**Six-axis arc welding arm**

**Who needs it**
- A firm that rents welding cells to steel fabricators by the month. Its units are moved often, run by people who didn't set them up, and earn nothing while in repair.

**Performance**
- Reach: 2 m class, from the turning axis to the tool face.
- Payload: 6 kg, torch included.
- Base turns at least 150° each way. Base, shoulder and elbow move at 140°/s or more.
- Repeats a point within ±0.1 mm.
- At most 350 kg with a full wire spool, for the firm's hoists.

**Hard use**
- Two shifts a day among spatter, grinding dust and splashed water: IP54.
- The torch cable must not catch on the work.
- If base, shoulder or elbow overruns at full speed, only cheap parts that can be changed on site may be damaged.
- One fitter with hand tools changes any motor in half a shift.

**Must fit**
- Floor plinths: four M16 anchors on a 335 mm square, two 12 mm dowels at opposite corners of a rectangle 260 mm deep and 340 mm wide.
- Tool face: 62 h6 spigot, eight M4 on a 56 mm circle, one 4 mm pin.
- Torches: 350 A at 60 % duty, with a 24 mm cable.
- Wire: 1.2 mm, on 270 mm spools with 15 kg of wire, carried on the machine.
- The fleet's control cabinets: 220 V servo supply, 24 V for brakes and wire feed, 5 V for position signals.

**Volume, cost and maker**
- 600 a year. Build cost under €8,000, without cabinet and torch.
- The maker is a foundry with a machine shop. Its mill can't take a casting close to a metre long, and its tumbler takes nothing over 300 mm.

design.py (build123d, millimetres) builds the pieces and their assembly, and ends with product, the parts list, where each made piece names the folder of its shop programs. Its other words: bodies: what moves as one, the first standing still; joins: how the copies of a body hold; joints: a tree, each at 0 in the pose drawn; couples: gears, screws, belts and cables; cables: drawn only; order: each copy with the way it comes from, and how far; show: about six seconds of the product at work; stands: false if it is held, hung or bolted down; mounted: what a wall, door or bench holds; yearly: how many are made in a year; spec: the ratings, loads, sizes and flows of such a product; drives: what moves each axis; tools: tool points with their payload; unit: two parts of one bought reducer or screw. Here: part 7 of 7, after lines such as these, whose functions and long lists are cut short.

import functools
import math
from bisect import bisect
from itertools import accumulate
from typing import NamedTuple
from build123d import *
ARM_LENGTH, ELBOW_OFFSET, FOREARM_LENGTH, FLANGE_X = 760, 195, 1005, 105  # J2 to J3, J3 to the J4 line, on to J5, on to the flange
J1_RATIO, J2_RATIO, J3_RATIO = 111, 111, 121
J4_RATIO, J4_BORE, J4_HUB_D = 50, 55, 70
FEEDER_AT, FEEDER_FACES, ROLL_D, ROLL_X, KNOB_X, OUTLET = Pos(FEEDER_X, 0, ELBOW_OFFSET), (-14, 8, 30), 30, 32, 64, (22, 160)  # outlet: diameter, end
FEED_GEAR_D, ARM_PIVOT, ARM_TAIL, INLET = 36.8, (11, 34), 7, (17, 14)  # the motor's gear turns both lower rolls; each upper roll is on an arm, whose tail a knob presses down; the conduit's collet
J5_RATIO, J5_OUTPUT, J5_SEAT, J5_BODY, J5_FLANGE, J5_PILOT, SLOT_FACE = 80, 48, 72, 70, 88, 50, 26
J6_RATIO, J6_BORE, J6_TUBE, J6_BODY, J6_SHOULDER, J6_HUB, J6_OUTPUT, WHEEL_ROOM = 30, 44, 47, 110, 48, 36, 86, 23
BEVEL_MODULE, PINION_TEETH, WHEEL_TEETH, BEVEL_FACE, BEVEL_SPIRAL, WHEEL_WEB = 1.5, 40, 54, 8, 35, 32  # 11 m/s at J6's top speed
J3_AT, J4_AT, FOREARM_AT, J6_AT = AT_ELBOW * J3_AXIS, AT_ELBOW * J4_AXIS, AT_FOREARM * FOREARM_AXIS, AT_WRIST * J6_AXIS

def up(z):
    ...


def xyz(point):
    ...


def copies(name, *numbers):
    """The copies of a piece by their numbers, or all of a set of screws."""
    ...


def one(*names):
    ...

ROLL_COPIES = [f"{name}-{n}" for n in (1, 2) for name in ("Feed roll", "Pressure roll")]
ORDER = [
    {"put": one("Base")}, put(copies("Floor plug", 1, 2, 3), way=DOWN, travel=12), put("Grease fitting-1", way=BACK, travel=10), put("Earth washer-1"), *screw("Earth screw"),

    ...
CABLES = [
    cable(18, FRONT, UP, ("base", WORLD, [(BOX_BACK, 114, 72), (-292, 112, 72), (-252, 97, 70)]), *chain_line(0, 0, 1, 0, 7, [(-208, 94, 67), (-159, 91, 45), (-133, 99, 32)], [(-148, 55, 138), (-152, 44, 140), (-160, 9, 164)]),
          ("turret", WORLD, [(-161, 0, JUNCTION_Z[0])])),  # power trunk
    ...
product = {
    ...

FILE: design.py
    "couples": [
        {"follows": "J1 rotor", "drive": "J1", "ratio": -J1_RATIO, "between": ["Large input gear-1", "Large reducer carrier-1"], "unit": True},
        {"follows": "J2 rotor", "drive": "J2", "ratio": -J2_RATIO, "between": ["Large input gear-2", "Large reducer carrier-2"], "unit": True},
        {"follows": "J3 rotor", "drive": "J3", "ratio": J3_RATIO, "between": one("J3 input gear", "J3 reducer carrier"), "unit": True},
        *({"follows": f"J{j} input", "drive": f"J{j}", "ratio": -ratio, "between": one(f"J{j} wave generator", f"J{j} reducer output"), "unit": True} for j, ratio in ((4, J4_RATIO), (5, J5_RATIO), (6, J6_RATIO))),
        {"follows": "J6 pinion", "drive": "J6 input", "ratio": -WHEEL_TEETH / PINION_TEETH, "between": one("Bevel pinion", "Bevel wheel")},
        {"follows": "J4 rotor", "drive": "J4 input", "between": one("Pulley", "Large pulley"), "belt": "J4 belt-1"},
        {"follows": "J5 rotor", "drive": "J5 input", "between": copies("Pulley", 2, 4), "belt": "J5 belt-1"},
        {"follows": "J6 rotor", "drive": "J6 pinion", "between": copies("Pulley", 3, 5), "belt": "J6 belt-1"},
        *({"follows": f"roll {n}", "drive": "feed", "ratio": -FEED_GEAR_D / ROLL_D, "between": ["Feed shaft-1", ROLL_COPIES[n - 1]], "unit": True} for n in (1, 3)),
        *({"follows": f"roll {n + 1}", "drive": f"roll {n}", "ratio": -1, "between": ROLL_COPIES[n - 1:n + 1], "unit": True} for n in (1, 3)),
    ],
    # Rated torque is the motor's through its gearing at 80 % (70 % with belts), or the reducer's own if that is less
    "drives": [
        {"joint": "J1", "by": one("J1 stator", "J1 rotor"), "rated": 848, "peak": 2540, "speed": 159, "brake": True},
        {"joint": "J2", "by": one("J2 stator", "J2 rotor"), "rated": 1078, "peak": 2695, "speed": 159, "brake": True},
        {"joint": "J3", "by": one("J3 stator", "J3 rotor"), "rated": 412, "peak": 1029, "speed": 169, "brake": True},
        {"joint": "J4", "by": one("J4 stator", "J4 rotor"), "rated": 76, "peak": 216, "speed": 280, "brake": True},
        {"joint": "J5", "by": ["Wrist stator-1", "Wrist rotor-1"], "rated": 34, "peak": 74, "speed": 240, "brake": True},
        {"joint": "J6", "by": ["Wrist stator-2", "Wrist rotor-2"], "rated": 18, "peak": 50, "speed": 520, "brake": True, "with": "J5"},
        {"joint": "feed", "by": one("Feeder motor", "Feed shaft"), "rated": 3.5, "peak": 7, "speed": 930},
    ],
    "tools": [{"on": "Tool flange-1", "at": xyz((J6_AT * up(FLANGE_X)).position), "payload_kg": 6}],
    "cables": CABLES,
    "order": ORDER,
    "show": [
        {"move": {"J1": -40, "J2": -42, "J3": -8, "J4": 25, "J5": 10, "J6": -60}, "seconds": 1.4},
        {"move": {"J1": 5, "J2": -36, "J3": -18, "J4": 0, "J5": 14, "J6": 30, "spool": 60, "feed": 414}, "seconds": 1.5, "steady": True},
        {"move": {"J1": 40, "J2": -42, "J3": -8, "J4": -25, "J5": 10, "J6": 170, "spool": 120, "feed": 828}, "seconds": 1.5, "steady": True},
        {"move": {"J1": 0, "J2": 0, "J3": 0, "J4": 0, "J5": 0, "J6": 0}, "seconds": 1.6},
    ],
    "stands": False,
    "mounted": one("Base"),
    "spec": {"grams": 291000 + 27000,
             "volts": 220, "ip": 54, "mates": [["Base-1", "holes 335"], ["Tool flange-1", "PCD 56"]]},
}
